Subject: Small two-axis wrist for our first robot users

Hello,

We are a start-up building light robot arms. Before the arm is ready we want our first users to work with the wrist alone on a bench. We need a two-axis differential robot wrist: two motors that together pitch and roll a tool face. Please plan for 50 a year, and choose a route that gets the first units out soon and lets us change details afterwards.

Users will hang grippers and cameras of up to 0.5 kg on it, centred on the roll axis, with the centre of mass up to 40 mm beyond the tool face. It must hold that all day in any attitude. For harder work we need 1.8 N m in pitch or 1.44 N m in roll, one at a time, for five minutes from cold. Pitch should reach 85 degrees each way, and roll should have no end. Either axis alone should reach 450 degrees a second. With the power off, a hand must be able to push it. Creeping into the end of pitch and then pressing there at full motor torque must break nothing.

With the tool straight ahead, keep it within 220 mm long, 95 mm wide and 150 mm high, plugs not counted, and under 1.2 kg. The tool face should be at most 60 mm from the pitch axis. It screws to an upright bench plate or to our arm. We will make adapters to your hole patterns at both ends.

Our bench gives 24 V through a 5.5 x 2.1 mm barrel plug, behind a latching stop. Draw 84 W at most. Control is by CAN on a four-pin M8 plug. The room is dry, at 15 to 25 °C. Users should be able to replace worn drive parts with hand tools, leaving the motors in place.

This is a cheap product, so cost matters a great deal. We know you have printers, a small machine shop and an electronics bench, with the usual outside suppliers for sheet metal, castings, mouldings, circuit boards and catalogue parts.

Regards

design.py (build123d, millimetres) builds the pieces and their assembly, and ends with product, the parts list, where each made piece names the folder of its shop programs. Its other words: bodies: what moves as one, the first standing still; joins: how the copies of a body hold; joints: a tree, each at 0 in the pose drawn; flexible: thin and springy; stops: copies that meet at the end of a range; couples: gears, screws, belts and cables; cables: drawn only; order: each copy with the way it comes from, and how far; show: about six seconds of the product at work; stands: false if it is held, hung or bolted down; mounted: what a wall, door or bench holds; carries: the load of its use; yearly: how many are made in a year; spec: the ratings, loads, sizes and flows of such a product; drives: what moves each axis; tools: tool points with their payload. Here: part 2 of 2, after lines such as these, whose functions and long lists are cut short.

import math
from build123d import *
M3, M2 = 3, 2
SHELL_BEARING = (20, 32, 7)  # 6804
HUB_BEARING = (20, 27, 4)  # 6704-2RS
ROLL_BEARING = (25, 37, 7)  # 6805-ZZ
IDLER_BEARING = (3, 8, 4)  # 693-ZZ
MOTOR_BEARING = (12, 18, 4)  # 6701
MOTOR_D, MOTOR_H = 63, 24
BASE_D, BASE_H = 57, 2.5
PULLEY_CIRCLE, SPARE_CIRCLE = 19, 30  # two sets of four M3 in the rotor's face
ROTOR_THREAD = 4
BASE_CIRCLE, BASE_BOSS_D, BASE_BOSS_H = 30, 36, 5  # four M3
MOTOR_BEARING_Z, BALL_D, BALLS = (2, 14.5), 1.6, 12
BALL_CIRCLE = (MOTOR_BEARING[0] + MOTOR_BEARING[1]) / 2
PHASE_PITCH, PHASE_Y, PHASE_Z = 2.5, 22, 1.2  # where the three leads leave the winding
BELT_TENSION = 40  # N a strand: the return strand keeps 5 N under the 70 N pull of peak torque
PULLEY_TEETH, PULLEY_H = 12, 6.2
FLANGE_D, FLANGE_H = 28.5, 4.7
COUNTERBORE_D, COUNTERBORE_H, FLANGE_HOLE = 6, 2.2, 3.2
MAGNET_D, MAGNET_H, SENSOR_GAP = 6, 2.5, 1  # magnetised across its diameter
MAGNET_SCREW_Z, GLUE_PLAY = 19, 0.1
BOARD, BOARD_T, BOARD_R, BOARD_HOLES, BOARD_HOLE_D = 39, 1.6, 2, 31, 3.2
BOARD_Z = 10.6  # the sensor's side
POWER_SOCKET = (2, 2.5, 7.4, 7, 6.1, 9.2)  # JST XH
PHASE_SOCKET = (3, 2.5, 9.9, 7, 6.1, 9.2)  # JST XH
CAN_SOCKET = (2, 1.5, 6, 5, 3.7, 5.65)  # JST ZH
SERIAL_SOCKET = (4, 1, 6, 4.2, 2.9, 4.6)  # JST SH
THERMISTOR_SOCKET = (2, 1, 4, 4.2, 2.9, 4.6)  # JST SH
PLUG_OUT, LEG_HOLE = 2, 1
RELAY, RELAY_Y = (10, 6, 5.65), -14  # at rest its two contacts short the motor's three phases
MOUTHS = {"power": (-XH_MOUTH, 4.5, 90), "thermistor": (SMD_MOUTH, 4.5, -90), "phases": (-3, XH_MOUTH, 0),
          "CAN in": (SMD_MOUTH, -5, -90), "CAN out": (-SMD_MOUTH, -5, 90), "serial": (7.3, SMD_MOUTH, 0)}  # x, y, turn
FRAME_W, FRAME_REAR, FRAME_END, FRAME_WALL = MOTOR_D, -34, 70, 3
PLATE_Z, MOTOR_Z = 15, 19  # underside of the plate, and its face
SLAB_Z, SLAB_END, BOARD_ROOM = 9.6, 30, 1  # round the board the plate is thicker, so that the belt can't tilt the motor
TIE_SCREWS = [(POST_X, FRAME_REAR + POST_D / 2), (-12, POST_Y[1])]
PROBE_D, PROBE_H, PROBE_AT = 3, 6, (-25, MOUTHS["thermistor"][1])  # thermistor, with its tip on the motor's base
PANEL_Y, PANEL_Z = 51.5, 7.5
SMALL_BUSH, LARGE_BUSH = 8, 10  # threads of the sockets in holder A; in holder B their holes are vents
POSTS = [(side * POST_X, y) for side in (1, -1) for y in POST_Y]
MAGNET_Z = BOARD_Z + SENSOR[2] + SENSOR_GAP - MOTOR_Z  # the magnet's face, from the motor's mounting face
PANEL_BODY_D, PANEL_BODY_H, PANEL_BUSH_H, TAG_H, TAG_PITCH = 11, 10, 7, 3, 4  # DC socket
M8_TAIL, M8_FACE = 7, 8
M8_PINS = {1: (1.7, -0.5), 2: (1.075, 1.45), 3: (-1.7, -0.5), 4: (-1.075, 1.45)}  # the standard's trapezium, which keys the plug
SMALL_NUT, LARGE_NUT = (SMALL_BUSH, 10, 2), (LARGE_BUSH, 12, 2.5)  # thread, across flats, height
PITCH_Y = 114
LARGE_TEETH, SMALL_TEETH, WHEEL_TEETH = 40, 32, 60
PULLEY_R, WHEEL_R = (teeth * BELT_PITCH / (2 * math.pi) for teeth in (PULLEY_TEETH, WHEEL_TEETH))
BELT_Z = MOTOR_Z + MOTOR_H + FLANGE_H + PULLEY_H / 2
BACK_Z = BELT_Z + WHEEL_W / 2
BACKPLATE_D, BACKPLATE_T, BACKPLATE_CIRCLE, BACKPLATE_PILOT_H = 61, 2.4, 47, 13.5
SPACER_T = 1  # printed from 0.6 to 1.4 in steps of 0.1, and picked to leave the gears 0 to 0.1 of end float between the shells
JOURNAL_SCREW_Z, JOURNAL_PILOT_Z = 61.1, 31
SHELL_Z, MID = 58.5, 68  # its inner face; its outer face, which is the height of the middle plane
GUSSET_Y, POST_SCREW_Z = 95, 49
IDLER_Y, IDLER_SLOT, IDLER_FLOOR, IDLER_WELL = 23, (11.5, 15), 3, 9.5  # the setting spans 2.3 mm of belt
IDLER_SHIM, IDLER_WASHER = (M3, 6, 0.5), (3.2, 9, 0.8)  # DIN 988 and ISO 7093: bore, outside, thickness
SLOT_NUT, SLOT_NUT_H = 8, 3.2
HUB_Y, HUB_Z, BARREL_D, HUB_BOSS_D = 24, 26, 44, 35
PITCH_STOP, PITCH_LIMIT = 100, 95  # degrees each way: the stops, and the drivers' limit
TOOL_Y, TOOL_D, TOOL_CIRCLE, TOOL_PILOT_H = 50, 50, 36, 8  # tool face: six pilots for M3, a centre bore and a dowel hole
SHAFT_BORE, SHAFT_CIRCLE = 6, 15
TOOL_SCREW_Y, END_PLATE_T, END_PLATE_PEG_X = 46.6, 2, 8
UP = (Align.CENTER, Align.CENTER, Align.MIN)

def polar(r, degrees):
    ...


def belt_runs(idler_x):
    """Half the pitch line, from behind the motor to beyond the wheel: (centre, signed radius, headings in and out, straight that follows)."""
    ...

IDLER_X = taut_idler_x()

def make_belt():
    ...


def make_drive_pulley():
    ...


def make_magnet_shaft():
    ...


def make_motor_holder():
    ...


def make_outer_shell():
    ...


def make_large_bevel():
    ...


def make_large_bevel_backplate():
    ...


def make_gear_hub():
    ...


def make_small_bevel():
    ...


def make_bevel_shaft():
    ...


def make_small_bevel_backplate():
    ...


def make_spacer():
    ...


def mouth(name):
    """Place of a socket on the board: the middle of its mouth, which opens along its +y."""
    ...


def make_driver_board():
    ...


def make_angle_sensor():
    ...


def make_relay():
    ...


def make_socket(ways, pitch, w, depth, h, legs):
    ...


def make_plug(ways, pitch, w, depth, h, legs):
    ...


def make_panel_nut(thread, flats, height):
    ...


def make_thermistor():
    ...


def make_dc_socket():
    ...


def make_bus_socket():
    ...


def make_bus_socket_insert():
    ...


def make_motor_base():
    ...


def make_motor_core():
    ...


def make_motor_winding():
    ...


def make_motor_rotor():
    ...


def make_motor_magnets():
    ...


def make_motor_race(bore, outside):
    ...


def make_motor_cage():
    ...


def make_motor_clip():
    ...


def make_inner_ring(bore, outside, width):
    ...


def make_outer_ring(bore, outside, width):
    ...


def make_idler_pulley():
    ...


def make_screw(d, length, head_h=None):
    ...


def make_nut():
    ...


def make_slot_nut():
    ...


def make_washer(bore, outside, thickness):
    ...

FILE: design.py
def make_encoder_magnet():
    with BuildPart() as magnet:
        Cylinder(MAGNET_D / 2, MAGNET_H, align=UP)
        chamfer(magnet.edges().filter_by(GeomType.CIRCLE), 0.2)
    return magnet.part


# ---------------------------------------------------------------- places

FLIP = Rot(0, 180, 0)
HALVES = [Pos(0, 0, MID), Pos(0, 0, MID) * FLIP]  # upper half A, lower half B
MOTORS = [half * Pos(0, 0, MOTOR_Z) for half in HALVES]
BOARDS = [half * Pos(0, 0, BOARD_Z) * FLIP for half in HALVES]
GEARS = [half * Pos(0, PITCH_Y, 0) for half in HALVES]
IDLERS = [half * Pos(side * IDLER_X, IDLER_Y, 0) for half in HALVES for side in (1, -1)]
ROLL = GEARS[0] * Rot(-90, 0, 0)  # z along the roll axis, toward the tool
JACK = HALVES[0] * Pos(FRAME_W / 2 - FRAME_WALL, PANEL_Y, PANEL_Z) * Rot(0, 90, 0) * Rot(0, 0, 90)
BUS = HALVES[0] * Pos(FRAME_WALL - FRAME_W / 2, PANEL_Y, PANEL_Z) * Rot(0, -90, 0) * Rot(0, 0, 90)
PROBES = [half * Pos(*PROBE_AT, MOTOR_Z) for half in HALVES]
SQUARE = [(x * BOARD_HOLES / 2, y * BOARD_HOLES / 2) for x in (1, -1) for y in (1, -1)]


def ring_of(circle, count, start=0):
    return [polar(circle / 2, start + k * 360 / count) for k in range(count)]


MOTOR_BEARINGS = [motor * Pos(0, 0, z) for motor in MOTORS for z in MOTOR_BEARING_Z]
SHELL_BEARINGS = [gear * Pos(0, 0, SHELL_Z) for gear in GEARS]
HUB_BEARINGS = [gear * Pos(0, 0, HUB_Z - k * HUB_BEARING[2]) for gear in GEARS for k in (2, 1)]
ROLL_BEARINGS = [ROLL * Pos(0, 0, z) for z in (HUB_Y - ROLL_BEARING[2], -HUB_Y)]
IDLER_BEARINGS = [idler * Pos(0, 0, BELT_Z - k * IDLER_BEARING[2]) for idler in IDLERS for k in (0, 1)]

if __name__ == "__main__":
    motor_base, motor_core, motor_winding = make_motor_base(), make_motor_core(), make_motor_winding()
    motor_rotor, motor_magnets, motor_clip = make_motor_rotor(), make_motor_magnets(), make_motor_clip()
    motor_inner, motor_outer, motor_cage = make_motor_race(MOTOR_BEARING[0], BALL_CIRCLE - 1), make_motor_race(BALL_CIRCLE + 1, MOTOR_BEARING[1]), make_motor_cage()
    pulley, magnet_shaft, magnet = make_drive_pulley(), make_magnet_shaft(), make_encoder_magnet()
    holder, shell, belt, spacer, nut = make_motor_holder(), make_outer_shell(), make_belt(), make_spacer(), make_nut()
    large_bevel, backplate, board, sensor = make_large_bevel(), make_large_bevel_backplate(), make_driver_board(), make_angle_sensor()
    inner = {size: make_inner_ring(*size) for size in (SHELL_BEARING, HUB_BEARING, ROLL_BEARING, IDLER_BEARING)}
    outer = {size: make_outer_ring(*size) for size in inner}
    socket = {kind: make_socket(*kind) for kind in (POWER_SOCKET, PHASE_SOCKET, CAN_SOCKET, THERMISTOR_SOCKET, SERIAL_SOCKET)}
    plug = {kind: make_plug(*kind) for kind in (POWER_SOCKET, PHASE_SOCKET, CAN_SOCKET, THERMISTOR_SOCKET)}
    m3 = {length: make_screw(M3, length) for length in (8, 14, 25, 40)}
    low_head, m2 = {length: make_screw(M3, length, head_h=2) for length in (6, 20)}, make_screw(M2, 12)
    idler_pulley, slot_nut, shim, washer = make_idler_pulley(), make_slot_nut(), make_washer(*IDLER_SHIM), make_washer(*IDLER_WASHER)
    thermistor, relay = make_thermistor(), make_relay()
    assembly = Compound(children=[
        *[half * holder for half in HALVES],  # Motor holder
        *[half * shell for half in HALVES],  # Outer shell
        *[motor * motor_base for motor in MOTORS],  # Motor base
        *[motor * motor_core for motor in MOTORS],  # Motor stator core
        *[motor * motor_winding for motor in MOTORS],  # Motor winding
        *[motor * motor_rotor for motor in MOTORS],  # Motor rotor
        *[motor * motor_magnets for motor in MOTORS],  # Motor magnets
        *[motor * motor_clip for motor in MOTORS],  # Motor clip
        *[place * motor_outer for place in MOTOR_BEARINGS],  # Motor bearing outer ring
        *[place * motor_inner for place in MOTOR_BEARINGS],  # Motor bearing inner ring
        *[place * motor_cage for place in MOTOR_BEARINGS],  # Motor bearing cage
        *[motor * Pos(0, 0, MOTOR_H) * pulley for motor in MOTORS],  # Drive pulley
        *[motor * magnet_shaft for motor in MOTORS],  # Magnet shaft
        *[motor * Pos(0, 0, MAGNET_Z) * magnet for motor in MOTORS],  # Encoder magnet
        *[half * Pos(0, 0, BELT_Z) * belt for half in HALVES],  # Timing belt
        *[gear * large_bevel for gear in GEARS],  # Large bevel
        *[gear * backplate for gear in GEARS],  # Large bevel backplate
        GEARS[0] * make_gear_hub(),  # Gear hub-1
        ROLL * make_small_bevel(),  # Small bevel-1
        ROLL * make_bevel_shaft(),  # Bevel shaft-1
        ROLL * Pos(0, 0, -HUB_Y) * make_small_bevel_backplate(),  # Small bevel backplate-1
        *[gear * Pos(0, 0, SHELL_Z - SPACER_T) * spacer for gear in GEARS],  # Spacer
        *[place * outer[SHELL_BEARING] for place in SHELL_BEARINGS],  # Shell bearing outer ring
        *[place * inner[SHELL_BEARING] for place in SHELL_BEARINGS],  # Shell bearing inner ring
        *[place * outer[HUB_BEARING] for place in HUB_BEARINGS],  # Hub bearing outer ring
        *[place * inner[HUB_BEARING] for place in HUB_BEARINGS],  # Hub bearing inner ring
        *[place * outer[ROLL_BEARING] for place in ROLL_BEARINGS],  # Roll bearing outer ring
        *[place * inner[ROLL_BEARING] for place in ROLL_BEARINGS],  # Roll bearing inner ring
        *[idler * Pos(0, 0, BELT_Z) * idler_pulley for idler in IDLERS],  # Idler pulley
        *[place * outer[IDLER_BEARING] for place in IDLER_BEARINGS],  # Idler bearing outer ring
        *[place * inner[IDLER_BEARING] for place in IDLER_BEARINGS],  # Idler bearing inner ring
        *[motor * Pos(x, y, MOTOR_H + FLANGE_H - COUNTERBORE_H) * low_head[6] for motor in MOTORS for x, y in ring_of(PULLEY_CIRCLE, 4)],  # Pulley screw
        *[motor * Pos(0, 0, MAGNET_SCREW_Z) * FLIP * m2 for motor in MOTORS],  # Magnet shaft screw
        *[half * Pos(x, y, PLATE_Z) * FLIP * m3[8] for half in HALVES for x, y in ring_of(BASE_CIRCLE, 4, 45)],  # Motor screw
        *[place * Pos(x, y, BOARD_T) * m3[8] for place in BOARDS for x, y in SQUARE],  # Board screw
        *[half * Pos(x, y, PLATE_Z) * m3[25] for half in HALVES for x, y in TIE_SCREWS],  # Holder screw
        *[half * Pos(x, y, POST_SCREW_Z) * m3[40] for half in HALVES for x, y in POSTS],  # Shell screw
        *[gear * Pos(x, y, BACK_Z + BACKPLATE_T) * m3[14] for gear in GEARS for x, y in ring_of(BACKPLATE_CIRCLE, 3)],  # Backplate screw
        *[gear * Pos(0, 0, JOURNAL_SCREW_Z) * m3[40] for gear in GEARS],  # Journal screw
        *[ROLL * Pos(x, y, TOOL_SCREW_Y) * m3[25] for x, y in ring_of(SHAFT_CIRCLE, 4, 45)],  # Small bevel screw
        *[ROLL * Pos(x, y, -HUB_Y - END_PLATE_T) * FLIP * m3[8] for x, y in ring_of(SHAFT_CIRCLE, 4, 45)],  # Shaft screw
        *[idler * Pos(0, 0, BELT_Z - IDLER_BEARING[2]) * FLIP * low_head[20] for idler in IDLERS],  # Idler screw
        *[idler * Pos(0, 0, BELT_Z + IDLER_BEARING[2]) * shim for idler in IDLERS],  # Idler shim
        *[idler * Pos(0, 0, SHELL_Z - SLOT_NUT_H) * slot_nut for idler in IDLERS],  # Idler slot nut
        *[idler * Pos(0, 0, SHELL_Z + IDLER_FLOOR) * washer for idler in IDLERS],  # Idler washer
        *[idler * Pos(0, 0, SHELL_Z + IDLER_FLOOR + IDLER_WASHER[2]) * nut for idler in IDLERS],  # Idler nut
        *[place * board for place in BOARDS],  # Driver board
        *[place * sensor for place in BOARDS],  # Angle sensor
        *[place * Pos(0, RELAY_Y, BOARD_T) * relay for place in BOARDS],  # Shorting relay
        *[place * mouth("power") * socket[POWER_SOCKET] for place in BOARDS],  # Power header
        *[place * mouth("phases") * socket[PHASE_SOCKET] for place in BOARDS],  # Phase header
        *[place * mouth(name) * socket[CAN_SOCKET] for place in BOARDS for name in ("CAN in", "CAN out")],  # CAN header
        *[place * mouth("thermistor") * socket[THERMISTOR_SOCKET] for place in BOARDS],  # Thermistor header
        *[place * mouth("serial") * socket[SERIAL_SOCKET] for place in BOARDS],  # Serial header
        *[place * mouth("power") * plug[POWER_SOCKET] for place in BOARDS],  # Power plug
        *[place * mouth("phases") * plug[PHASE_SOCKET] for place in BOARDS],  # Phase plug
        *[BOARDS[k] * mouth(name) * plug[CAN_SOCKET] for k, name in ((0, "CAN in"), (0, "CAN out"), (1, "CAN in"))],  # CAN plug
        BOARDS[1] * mouth("CAN out") * plug[CAN_SOCKET],  # CAN terminator-1
        *[place * mouth("thermistor") * plug[THERMISTOR_SOCKET] for place in BOARDS],  # Thermistor plug
        *[place * thermistor for place in PROBES],  # Thermistor
        JACK * make_dc_socket(),  # DC socket-1
        JACK * make_panel_nut(*SMALL_NUT),  # Panel nut-1
        BUS * make_bus_socket(),  # Bus socket-1
        BUS * make_bus_socket_insert(),  # Bus socket insert-1
        BUS * make_panel_nut(*LARGE_NUT),  # Bus socket nut-1
    ])


# ---------------------------------------------------------------- product

MOTOR = "brushless gimbal motor 5208, 24 slots, 22 poles, hollow shaft, 24 V, 0.2 N m at 0.9 A, 0.4 N m at 1.8 A"
IDLER = "smooth flanged idler pulley, 16 mm, for 6 mm belts, 3 mm bore, on two ball bearings 693-ZZ, 3 x 8 x 4"
BUS_SOCKET = "M8 A-coded panel socket, 4 ways, rear mount, 30 V 3 A"
# A motor's torque in N m: for good on its printed holder (0.58 A, 4 W at 60 C), for 9 minutes from cold (0.9 A), and at its peak
MOTOR_LASTING, MOTOR_SHORT, MOTOR_PEAK = 0.128, 0.2, 0.4
MOTOR_RPM, EFFICIENCY = 450, 0.9  # the efficiency is that of belt and bevels
BELT_RATIO, BEVEL_RATIO = WHEEL_TEETH / PULLEY_TEETH, SMALL_TEETH / LARGE_TEETH
RATIOS = {"pitch": BELT_RATIO, "roll": BELT_RATIO * BEVEL_RATIO}
PAYLOAD = 0.5  # kg
AXES = [0, PITCH_Y, MID]


def copies(name, *numbers):
    return [f"{name}-{n}" for n in numbers]


def share(name, count, k):
    """The copies of a piece that belong to half, or idler, k."""
    return copies(name, *range(k * count + 1, (k + 1) * count + 1))


def both_rings(name, *numbers):
    return copies(f"{name} outer ring", *numbers) + copies(f"{name} inner ring", *numbers)


def spot(place, *point):
    return [round(v, 3) for v in (place * Pos(*point)).position]


def way(place, *direction):
    return [round(b - a, 3) for a, b in zip((place * Pos(0, 0, 0)).position, (place * Pos(*direction)).position)]


def printed(name, finish="white plastic"):
    return {name: {"folder": name.lower().replace(" ", "_"), "material": "PETG", "finish": finish}}


def bearing(name, bought, grams):
    return {f"{name} {ring} ring": {"bought": bought, "material": "bearing steel", "finish": "ground steel", "grams": round(grams * part, 2)} for ring, part in (("outer", 0.65), ("inner", 0.35))}


def thread(male, d, pitch, start, end):
    return {"male": male, "d": d, "pitch": pitch, "from": list(start), "to": list(end)}


def forming_screw(d, length):
    """A socket cap screw that forms its own thread in a printed pilot hole."""
    return {"bought": f"socket cap screw M{d} x {length}, thread-forming in plastic", "material": "steel", "finish": "blackened steel",
            "threads": [thread(True, d, {M3: -0.5, M2: -0.4}[d], (0, 0, 0), (0, 0, -length))]}


def locking_screw(standard, length, finish="blackened steel"):
    """An M3 for a metal thread that turns or shakes."""
    return {"bought": f"socket cap screw {standard} M3 x {length} with nylon locking patch", "material": "steel", "finish": finish,
            "threads": [thread(True, M3, 0.5, (0, 0, 0), (0, 0, -length))]}


def connector(bought, grams):
    return {"bought": bought, "material": "PA66 with tinned brass contacts", "finish": "#efe8d5 plastic", "grams": grams}


def put(what, way, travel=40):
    return {"put": what, "from": list(way), "travel": travel}


def drive_steps(k):
    """Motor, pulley, encoder magnet, holder, thermistor and board of half k, with the leads that stay within it."""
    out, inward, n, half = way(HALVES[k], 0, 0, 1), way(HALVES[k], 0, 0, -1), k + 1, HALVES[k]
    right, left = way(half, 1, 0, 0), way(half, -1, 0, 0)
    motor = [f"Motor {part}-{n}" for part in ("base", "stator core", "winding", "rotor", "magnets", "clip")] + both_rings("Motor bearing", 2 * k + 1, 2 * k + 2) + share("Motor bearing cage", 2, k)
    headers = share("CAN header", 2, k) + [f"{kind} header-{n}" for kind in ("Power", "Phase", "Thermistor", "Serial")]
    # Both sockets come with their leads soldered on, and both go into holder A.
    harness = [put(["DC socket-1"], left, 14), put(["Panel nut-1"], right, 15), put(["Bus socket-1", "Bus socket insert-1"], right, 12), put(["Bus socket nut-1"], left, 15),
               put(["Power plug-1"], right, 20), put(["CAN plug-1"], left, 20)]
    return [
        {"group": f"driver {n}", "steps": [{"put": [f"Driver board-{n}"]}, put([f"Angle sensor-{n}"], out, 10), put(headers + [f"Shorting relay-{n}"], inward, 15)]},
        {"group": f"pulley {n}", "steps": [
            {"put": [f"Drive pulley-{n}"]}, put([f"Magnet shaft-{n}"], inward, 10), put([f"Magnet shaft screw-{n}"], inward), put([f"Encoder magnet-{n}"], inward, 10)]},
        {"group": f"drive {n}", "steps": [
            {"put": motor}, put([f"@pulley {n}"], out), put(share("Pulley screw", 4, k), out, 20),
            put([f"Motor holder-{n}"], inward), put(share("Motor screw", 4, k), inward), put([f"Thermistor-{n}"], inward, 20),
            put([f"@driver {n}"], inward), put(share("Board screw", 4, k), inward),
            put([f"Phase plug-{n}"], (0, 1, 0), 8), put([f"Thermistor plug-{n}"], left, 6),
            *([put(["CAN terminator-1"], right, 20)] if k else harness)]}]


def idler_steps(k):
    """Idler k as one unit, its screw drawn tight in the square nut. The pulley comes from its maker with a bearing in each end."""
    out, inward, n = way(IDLERS[k], 0, 0, 1), way(IDLERS[k], 0, 0, -1), k + 1
    return [
        {"group": f"idler pulley {n}", "steps": [
            {"put": [f"Idler pulley-{n}", *both_rings("Idler bearing", 2 * n - 1)]}, put(both_rings("Idler bearing", 2 * n), inward, 10)]},
        {"group": f"idler {n}", "steps": [
            {"put": [f"Idler screw-{n}"]}, put([f"@idler pulley {n}"], out, 25), put([f"Idler shim-{n}"], out, 20), put([f"Idler slot nut-{n}"], out, 20)]}]


def belt_steps(k):
    """Belt, backplate and spacer go on in the open, the shell with its bearing over them, and the idlers in from the sides."""
    out, inward, n = way(HALVES[k], 0, 0, 1), way(HALVES[k], 0, 0, -1), k + 1
    return [{"group": f"shell {n}", "steps": [{"put": [f"Outer shell-{n}"]}, put(both_rings("Shell bearing", n), inward, 60)]},
            put([f"Timing belt-{n}"], out, 15), put([f"Large bevel backplate-{n}"], out, 15), put(share("Backplate screw", 3, k) + [f"Journal screw-{n}"], out, 50),
            put([f"Spacer-{n}"], out, 15), put([f"@shell {n}"], out, 60), put(share("Shell screw", 4, k), out, 70),
            *[put([f"@idler {j}"], way(HALVES[k], side, 0, 0), 30) for j, side in ((2 * n - 1, 1), (2 * n, -1))],
            put(share("Idler washer", 2, k), out, 15), put(share("Idler nut", 2, k), out, 15)]


def hinge(name, on, moves, at, axis, **more):
    return {"name": name, "type": "hinge", "on": on, "moves": moves, "at": at, "axis": axis, **more}


def joint_torque(joint, motor_torque):
    return round(2 * RATIOS[joint] * EFFICIENCY * motor_torque, 2)


def drive(joint, k, other):
    # Both motors work on each axis, and its torques hold while the other axis is unloaded; one motor is named for each
    return {"joint": joint, "by": [f"Motor base-{k}", f"Motor rotor-{k}"], "with": other, "brake": False,
            "rated": joint_torque(joint, MOTOR_LASTING), "peak": joint_torque(joint, MOTOR_PEAK), "speed": round(MOTOR_RPM * 6 / RATIOS[joint])}


def wire(d, colour, *through):
    return {"d": d, "finish": f"{colour} plastic", "through": [["base", *point] for point in through]}


def via(point, direction, half=0):
    """A point of a wire's way, from the middle plane of that half."""
    return spot(HALVES[half], *point), way(HALVES[half], *Vector(direction).normalized())


def contact(board, name, kind, pin, sense=1):
    """Where a wire leaves (sense 1) or enters (-1) a plug; pin 1 is plus, or CAN high."""
    ways, pitch, _, _, h, _ = kind
    place = BOARDS[board] * mouth(name)
    return spot(place, ((ways + 1) / 2 - pin) * pitch, PLUG_OUT, h / 2), way(place, 0, sense, 0)


def tag(place, x, y, depth, sense=1):
    """Where a wire leaves (sense 1) or reaches (-1) a solder tag of a panel part."""
    return spot(place, x, y, -depth - TAG_H), way(place, 0, 0, -sense)


def phase_wire(k, pin, colour):
    x, turn_y = (pin - 2) * PHASE_PITCH, BASE_D / 2 + 1.5
    top, low = MOTOR_Z + PHASE_Z, BOARD_Z - BOARD_T - PHASE_SOCKET[4] / 2
    shift = -MOUTHS["phases"][0]
    return wire(1.2, colour, via((x, PHASE_Y + 0.6, top), (0, 1, 0), k), via((x, turn_y, top), (0, 1, 0), k),
                via((x + shift / 2, turn_y + (top - low) / 2, (top + low) / 2), (0.15, 0, -1), k), via((x + shift, turn_y, low), (0, -1, 0), k), contact(k, "phases", PHASE_SOCKET, pin, -1))


def link(pin, colour):
    """A wire of the CAN lead that loops from driver A to driver B; the two cross over."""
    start, end = contact(0, "CAN out", CAN_SOCKET, pin), contact(1, "CAN in", CAN_SOCKET, pin, -1)
    reach = start[0][2] - MID + pin - 1
    return wire(0.9, colour, start, via((start[0][0] + reach, (start[0][1] + end[0][1]) / 2, 0), (0, (end[0][1] - start[0][1]) / 10, -1)), end)


def power_wire(k, pin, colour, *through):
    """From the plug of driver k, round the board's corner and along that way to the DC socket; pin 1 is plus."""
    corner = {1: (via((27.6, 10.4, 5.5), (0, 1, -0.1), k), via((21, 20, 5), (-0.7, 0.7, 0), k)),
              2: (via((29.6, 9.7, 4.5), (0, 1, -0.25), k), via((22.4, 21, 4), (-0.7, 0.7, 0), k))}[pin]
    return wire(1.3, colour, contact(k, "power", POWER_SOCKET, pin), *corner, *through, tag(JACK, (1.5 - pin) * TAG_PITCH, 0.65 - 1.3 * k, PANEL_BODY_H, -1))


def thermistor_wire(k, pin):
    return wire(0.6, "white", (spot(PROBES[k], 0, pin - 1.5, -PROBE_H), way(PROBES[k], 0, 0, -1)),
                (spot(PROBES[k], 0, pin - 1.5, SLAB_Z + 2 - MOTOR_Z), way(PROBES[k], 0, 0, -1)), contact(k, "thermistor", THERMISTOR_SOCKET, pin, -1))


DRIVES = [drive("pitch", 1, "roll"), drive("roll", 2, "pitch")]
TIGHT_STRAND = BELT_TENSION + 1000 * MOTOR_PEAK / PULLEY_R / 2  # N
IDLER_BEND = belt_runs(IDLER_X)[1][2] - belt_runs(IDLER_X)[1][3]

product = {
    "name": "Differential robot wrist module",
    "yearly": 50,
    "pieces": {
        **printed("Motor holder", "light grey plastic"), **printed("Outer shell", "light grey plastic"), **printed("Gear hub", "light grey plastic"),
        **printed("Drive pulley"), **printed("Magnet shaft"), **printed("Large bevel"), **printed("Large bevel backplate"),
        **printed("Small bevel"), **printed("Bevel shaft"), **printed("Small bevel backplate"), **printed("Spacer"),
        "Driver board": {"folder": "driver_board", "material": "FR4", "finish": "black plastic"},
        "Motor base": {"bought": MOTOR, "material": "aluminium", "finish": "aluminium", "grams": 24,
                       "threads": [thread(False, M3, 0.5, (x, y, 0), (x, y, BASE_BOSS_H)) for x, y in ring_of(BASE_CIRCLE, 4, 45)]},
        "Motor stator core": {"bought": MOTOR, "material": "electrical steel", "finish": "blackened steel", "grams": 48},
        "Motor winding": {"bought": MOTOR, "material": "enamelled copper", "finish": "copper", "grams": 32},
        "Motor rotor": {"bought": MOTOR, "material": "aluminium and steel", "finish": "white paint", "grams": 48,
                        "threads": [thread(False, M3, 0.5, (x, y, MOTOR_H), (x, y, MOTOR_H - ROTOR_THREAD)) for circle in (PULLEY_CIRCLE, SPARE_CIRCLE) for x, y in ring_of(circle, 4)]},
        "Motor magnets": {"bought": MOTOR, "material": "neodymium", "finish": "nickel", "grams": 22},
        "Motor clip": {"bought": MOTOR, "material": "steel clip on a brass washer", "finish": "brass", "grams": 0.5},
        **bearing("Motor bearing", MOTOR, 2.5), "Motor bearing cage": {"bought": MOTOR, "material": "steel balls in a brass cage", "finish": "brass", "grams": 0.4},
        **bearing("Shell bearing", "BEARING 6804", 18), **bearing("Roll bearing", "BEARING 6805", 22),
        **bearing("Hub bearing", "ball bearing 6704-2RS, 20 x 27 x 4", 5.9),
        **bearing("Idler bearing", IDLER, 0.8), "Idler pulley": {"bought": IDLER, "material": "aluminium", "finish": "aluminium", "grams": 3.5},
        "Timing belt": {"bought": "timing belt round-tooth 3 mm, 6 wide, endless, 342 long, 114 teeth", "material": "rubber", "finish": "black rubber", "grams": 4.5, "flexible": True},
        "Encoder magnet": {"bought": "MAGNET 6x2.5"},
        "Pulley screw": locking_screw("DIN 7984", 6, "zinc steel"), "Motor screw": locking_screw("ISO 4762", 8), "Idler screw": locking_screw("DIN 7984", 20),
        "Idler shim": {"bought": "shim ring 3 x 6 x 0.5, steel, DIN 988", "material": "steel", "finish": "steel", "grams": 0.08},
        "Idler slot nut": {"bought": "square slot nut M3 for 20 mm profile, 8 x 8 x 3.2", "material": "mild steel", "finish": "zinc steel", "grams": 1.4,
                           "threads": [thread(False, M3, 0.5, (0, 0, 0), (0, 0, SLOT_NUT_H))]},
        "Idler washer": {"bought": "large washer ISO7093 M3, 9 x 0.8, zinc steel", "material": "mild steel", "finish": "zinc steel", "grams": 0.35},
        "Idler nut": {"bought": "ISO10511 M3"},
        "Magnet shaft screw": forming_screw(M2, 12), "Board screw": forming_screw(M3, 8), "Shaft screw": forming_screw(M3, 8), "Backplate screw": forming_screw(M3, 14),
        "Holder screw": forming_screw(M3, 25), "Small bevel screw": forming_screw(M3, 25), "Shell screw": forming_screw(M3, 40), "Journal screw": forming_screw(M3, 40),
        "Angle sensor": {"bought": "magnetic angle sensor AS5047D, 14 bit, TSSOP-14, 3.3 V", "material": "epoxy", "finish": "black plastic", "grams": 0.06},
        "Shorting relay": {"bought": "signal relay, 2 changeover contacts 2 A, 24 V coil, surface mount, 10 x 6 x 5.65", "material": "plastic with copper coil and tinned legs", "finish": "black plastic", "grams": 0.8},
        "Power header": connector("JST XH header S2B-XH-A, 2 ways, 3 A", 0.3), "Power plug": connector("JST XH plug XHP-2 on its lead, 3 A", 0.2),
        "Phase header": connector("JST XH header S3B-XH-A, 3 ways, 3 A", 0.4), "Phase plug": connector("JST XH plug XHP-3 on its lead, 3 A", 0.3),
        "CAN header": connector("JST ZH header S2B-ZR-SM4A, 2 ways, 1 A", 0.1), "CAN plug": connector("JST ZH plug ZHR-2 on its lead, 1 A", 0.1),
        "CAN terminator": connector("CAN terminating plug, 120 ohm, JST ZH", 0.1),
        "Serial header": connector("JST SH header SM04B-SRSS, 4 ways, 1 A", 0.1),
        "Thermistor header": connector("JST SH header SM02B-SRSS, 2 ways, 1 A", 0.1), "Thermistor plug": connector("JST SH plug SHR-02 on its lead, 1 A", 0.1),
        "Thermistor": {"bought": "NTC thermistor probe 10 kohm, B 3950, 3 x 6, on its lead", "material": "brass and epoxy", "finish": "nickel", "grams": 0.3},
        "DC socket": {"bought": "DC barrel socket 5.5 x 2.1, panel, M8 bush, rear mount, 24 V 5 A", "material": "brass and PA66", "finish": "nickel", "grams": 3,
                      "threads": [thread(True, SMALL_BUSH, 0.75, (0, 0, 0), (0, 0, PANEL_BUSH_H))]},
        "Panel nut": {"bought": "panel nut M8 x 0.75", "material": "brass", "finish": "nickel", "grams": 0.6, "threads": [thread(False, SMALL_BUSH, 0.75, (0, 0, FRAME_WALL), (0, 0, FRAME_WALL + SMALL_NUT[2]))]},
        "Bus socket": {"bought": BUS_SOCKET, "material": "brass", "finish": "nickel", "grams": 4.5, "threads": [thread(True, LARGE_BUSH, 0.75, (0, 0, 0), (0, 0, M8_FACE))]},
        "Bus socket insert": {"bought": BUS_SOCKET, "material": "PA66 with gold-plated brass contacts", "finish": "black plastic", "grams": 1.3},
        "Bus socket nut": {"bought": "panel nut M10 x 0.75", "material": "brass", "finish": "nickel", "grams": 1, "threads": [thread(False, LARGE_BUSH, 0.75, (0, 0, FRAME_WALL), (0, 0, FRAME_WALL + LARGE_NUT[2]))]},
    },
    "bodies": {
        "base": ["Outer shell-2"],
        "hub": ["Gear hub-1", *copies("Hub bearing outer ring", 1, 2, 3, 4), *copies("Roll bearing outer ring", 1, 2)],
        "output": ["Small bevel-1", "Bevel shaft-1", "Small bevel backplate-1", *copies("Roll bearing inner ring", 1, 2), *share("Small bevel screw", 4, 0), *share("Shaft screw", 4, 0)],
        **{f"side gear {s}": [f"{name}-{k + 1}" for name in ("Large bevel", "Large bevel backplate", "Spacer", "Journal screw", "Shell bearing inner ring")]
           + share("Backplate screw", 3, k) + share("Hub bearing inner ring", 2, k) for k, s in enumerate("AB")},
        **{f"rotor {s}": [f"{name}-{k + 1}" for name in ("Motor rotor", "Motor magnets", "Motor clip", "Drive pulley", "Magnet shaft", "Magnet shaft screw", "Encoder magnet")]
           + share("Pulley screw", 4, k) + share("Motor bearing inner ring", 2, k) for k, s in enumerate("AB")},
        **{f"cages {s}": share("Motor bearing cage", 2, k) for k, s in enumerate("AB")},
        **{f"idler {k + 1}": [f"Idler pulley-{k + 1}", *share("Idler bearing outer ring", 2, k)] for k in range(4)},
    },
    "joins": [
        *[[f"Shell bearing outer ring-{n}", f"Outer shell-{n}", "press"] for n in (1, 2)],
        *[[f"Shell bearing inner ring-{n}", f"Large bevel backplate-{n}", "press"] for n in (1, 2)],
        *[[ring, "Gear hub-1", "press"] for ring in copies("Hub bearing outer ring", 1, 2, 3, 4) + copies("Roll bearing outer ring", 1, 2)],
        *[[ring, f"Large bevel-{k + 1}", "press"] for k in (0, 1) for ring in share("Hub bearing inner ring", 2, k)],
        *[[ring, "Bevel shaft-1", "press"] for ring in copies("Roll bearing inner ring", 1, 2)],
        *[[f"Encoder magnet-{n}", f"Magnet shaft-{n}", "glue"] for n in (1, 2)],
        *[[f"Thermistor-{n}", f"Motor holder-{n}", "glue"] for n in (1, 2)],
        *[[part, f"Driver board-{k + 1}", "solder"] for k in (0, 1) for name, count in (("Angle sensor", 1), ("Power header", 1), ("Phase header", 1), ("CAN header", 2), ("Thermistor header", 1), ("Serial header", 1), ("Shorting relay", 1)) for part in share(name, count, k)],
        # The plugs hold by their friction ramps and contacts, and pull out by hand
        *[[f"{kind} plug-{n}", f"{kind} header-{n}", "press"] for kind, count in (("Power", 2), ("Phase", 2), ("CAN", 3), ("Thermistor", 2)) for n in range(1, count + 1)],
        ["CAN terminator-1", "CAN header-4", "press"], ["Bus socket insert-1", "Bus socket-1", "press"],
    ],
    "joints": [
        # The encoders read one turn of a motor, so the wrist is homed after each power-up or stop. It creeps at 0.3 A on to a pitch
        # stop, which tells pitch apart from its 36 degree repeats; the zero mark, set toward half A within 45 degrees by eye, tells
        # roll apart from its 90 degree repeats. Only then do the drivers give full current, within PITCH_LIMIT.
        hinge("pitch", "base", "hub", AXES, [0, 0, 1], range=[-PITCH_STOP, PITCH_STOP]),
        hinge("roll", "hub", "output", AXES, [0, 1, 0]),
        *[hinge(f"side gear {s}", "hub", f"side gear {s}", AXES, [0, 0, 1]) for s in "AB"],
        *[hinge(f"motor {s} pitch share", "base", f"cages {s}", spot(motor, 0, 0, 0), [0, 0, 1]) for s, motor in zip("AB", MOTORS)],
        *[hinge(f"motor {s}", f"cages {s}", f"rotor {s}", spot(motor, 0, 0, 0), [0, 0, 1]) for s, motor in zip("AB", MOTORS)],
        *[hinge(f"idler {k + 1}", "base", f"idler {k + 1}", spot(idler, 0, 0, BELT_Z), [0, 0, 1]) for k, idler in enumerate(IDLERS)],
    ],
    "stops": [{"joint": "pitch", "at": side * PITCH_STOP, "between": ["Gear hub-1", "Motor holder-1"]} for side in (1, -1)],
    "couples": [
        {"follows": "side gear A", "drive": "roll", "ratio": -BEVEL_RATIO, "between": ["Large bevel-1", "Small bevel-1"]},
        {"follows": "side gear B", "drive": "roll", "ratio": BEVEL_RATIO, "between": ["Large bevel-2", "Small bevel-1"]},
        *[{"follows": follower, "drive": leader, "between": [f"Drive pulley-{n}", f"Large bevel-{n}"], "belt": f"Timing belt-{n}"}
          for n, s in ((1, "A"), (2, "B")) for follower, leader in ((f"motor {s} pitch share", "pitch"), (f"motor {s}", f"side gear {s}"))],
        *[{"follows": f"idler {k + 1}", "drive": f"motor {'AB'[k // 2]}", "between": [f"Idler pulley-{k + 1}", f"Drive pulley-{k // 2 + 1}"], "belt": f"Timing belt-{k // 2 + 1}", "crossed": True} for k in range(4)],
    ],
    "drives": DRIVES,
    "tools": [{"on": "Small bevel-1", "at": spot(ROLL, 0, 0, TOOL_Y), "payload_kg": PAYLOAD}],

    # Rails: 24 V, 4 A from the bench's or the arm's supply, behind that one's latching stop, to the 5 A DC socket, and from there by a
    #   22 AWG lead of its own to each driver's 3 A plug. A driver draws 1.6 A at peak torque and 1.75 A at most, through a 2 A fuse;
    #   both together 3.5 A at most. Each has a 26 V suppressor against braking surges and a reversed supply, and makes its own
    #   3.3 V, 0.15 A with a step-down converter. The supply's stop cuts both drivers.
    # Shorting relays A and B: each driver feeds its relay's 24 V coil, about 9 mA, only while the supply is above 18 V. Below that it turns
    #   its bridge off and lets the contacts short the phases, so that the payload sinks slowly between the pitch stops.
    # Motors A and B: 1.8 A peak when cold, each from the 2.5 A bridge of its driver, by three 24 AWG phase wires.
    # Encoders A and B: an angle sensor on each driver, 1 mm from the magnet, read over SPI. There are no brakes and no fans.
    # CAN: bus socket (pins to CiA 303-1: 2 high, 4 low, 3 minus), driver A, driver B, 120 ohm plug; the bench adapter terminates the other end.
    # Serial: each driver is calibrated by the bench's lead at its own header, before the holders are joined. After a change of
    #   drive pulley it is calibrated over CAN, with the belt off.
    "cables": [
        *[phase_wire(k, pin, colour) for k in (0, 1) for pin, colour in ((1, "red"), (2, "black"), (3, "blue"))],
        *[thermistor_wire(k, pin) for k in (0, 1) for pin in (1, 2)],
        power_wire(0, 1, "red", via((12.5, 32, 6.5), (-0.4, 1, 0.15)), via((8, 46, 10.5), (0, 1, 0))),
        power_wire(0, 2, "black", via((14.5, 32, 6), (-0.4, 1, 0.15)), via((10.3, 44, 8.2), (0, 1, 0))),
        # The lead to driver B has a bight in holder B: slack to plug it in through the window.
        power_wire(1, 1, "red", via((-15, 33, -5.5), (0.2, 1, -0.1)), via((-10, 54, -7), (0.7, 0.7, 0)), via((3, 56, 0), (0.7, -0.2, 0.7))),
        power_wire(1, 2, "black", via((-17, 33, -4), (0.2, 1, 0)), via((-11, 53, -4), (0.8, 0.6, 0)), via((3, 52, 1), (0.8, -0.3, 0.5))),
        wire(0.9, "black", tag(BUS, *M8_PINS[3], M8_TAIL), via((-2, 49.5, 7), (1, 0, 0)), tag(JACK, -TAG_PITCH / 2, 0, PANEL_BODY_H, -1)),
        *[wire(0.9, colour, contact(0, "CAN in", CAN_SOCKET, pin), via((-28.5 + 1.5 * pin, 0, 3.5), (0, 1, -0.6)), via((-26.5 + 1.5 * pin, 12, 1.5), (0.3, 1, 0)),
               via((-17.5 + 1.5 * pin, 27, 0.5 + 1.5 * pin), (0.4, 1, 0.1)), via((-9.5 - 2 * pin, 44.5, 2.5 + 1.5 * pin), (0, 1, 0.1)), tag(BUS, *M8_PINS[2 * pin], M8_TAIL, -1)) for pin, colour in ((1, "yellow"), (2, "green"))],
        *[link(pin, colour) for pin, colour in ((1, "yellow"), (2, "green"))],
    ],
    "order": [
        *drive_steps(0), *drive_steps(1), *[group for k in range(4) for group in idler_steps(k)],
        # The two leads that cross from half to half are plugged in through the side windows, once the holders are joined.
        {"group": "drives", "steps": [
            {"put": ["@drive 2"]}, put(["@drive 1"], (0, 0, 1)), put(share("Holder screw", 2, 0), (0, 0, 1), 60), put(share("Holder screw", 2, 1), (0, 0, -1), 60),
            put(["Power plug-2"], (-1, 0, 0), 20), put(copies("CAN plug", 2, 3), (1, 0, 0), 20)]},
        {"group": "roll shaft", "steps": [{"put": ["Bevel shaft-1"]}, put(both_rings("Roll bearing", 1), (0, 1, 0), 25)]},
        # An anvil backs the inner rings as each journal goes in; the roll shaft stops on it, flush with the rear bearing.
        {"group": "gears", "steps": [
            {"put": ["Gear hub-1"]}, *[put(both_rings("Hub bearing", n), (0, 0, 1 if n < 3 else -1), 15) for n in (1, 2, 3, 4)],
            put(["Large bevel-1"], (0, 0, 1), 25), put(["Large bevel-2"], (0, 0, -1), 25),
            put(both_rings("Roll bearing", 2), (0, -1, 0), 30), put(["@roll shaft"], (0, 1, 0), 70),
            put(["Small bevel backplate-1"], (0, -1, 0), 25), put(share("Shaft screw", 4, 0), (0, -1, 0), 30),
            put(["Small bevel-1"], (0, 1, 0), 25), put(share("Small bevel screw", 4, 0), (0, 1, 0))]},
        # Drives and gears lie in a nest at their distance until the first shell is on; its bearing is pressed by the inner ring.
        # Each idler is pushed in with 11 N, which gives BELT_TENSION, while its lock nut is tightened.
        {"put": ["@drives"]}, put(["@gears"], (0, 1, 0), 60), *belt_steps(0), *belt_steps(1),
    ],
    "show": [
        {"move": {"pitch": PITCH_LIMIT}, "seconds": 1}, {"move": {"pitch": -PITCH_LIMIT}, "seconds": 1.5}, {"move": {"pitch": 0}, "seconds": 0.8},
        {"move": {"roll": 360}, "seconds": 1.5}, {"move": {"pitch": 60, "roll": 180}, "seconds": 1}, {"move": {"pitch": 0, "roll": 0}, "seconds": 1},
    ],
    "carries": [{"on": ["Small bevel-1"], "newtons": round(PAYLOAD * 9.81, 1)}],
    # Four M4 screws and two dowels hold the holders' rear face on the bench's angle plate or the arm's adapter
    "stands": False, "mounted": copies("Motor holder", 1, 2),
    "spec": {
        "grams": 900,
        "volts": 24, "watts": 84,
        # Gears and frame bear the torque that the motors give for minutes, which is more than the drives' lasting one
        "loads": [*[{"joint": joint, "newton_metres": joint_torque(joint, MOTOR_SHORT)} for joint in RATIOS],
                  # Both strands of a belt on its two wheels, and the tight strand on an idler at peak torque
                  {"on": "Drive pulley-1", "newtons": 2 * BELT_TENSION, "way": [0, 1, 0], "at": spot(HALVES[0], 0, 0, BELT_Z)},
                  {"on": "Large bevel-1", "newtons": 2 * BELT_TENSION, "way": [0, -1, 0], "at": spot(GEARS[0], 0, WHEEL_R, BELT_Z)},
                  {"on": "Idler screw-1", "newtons": round(2 * TIGHT_STRAND * math.sin(IDLER_BEND / 2)), "way": [1, 0, 0], "at": spot(IDLERS[0], 0, 0, BELT_Z)}],
    },
}
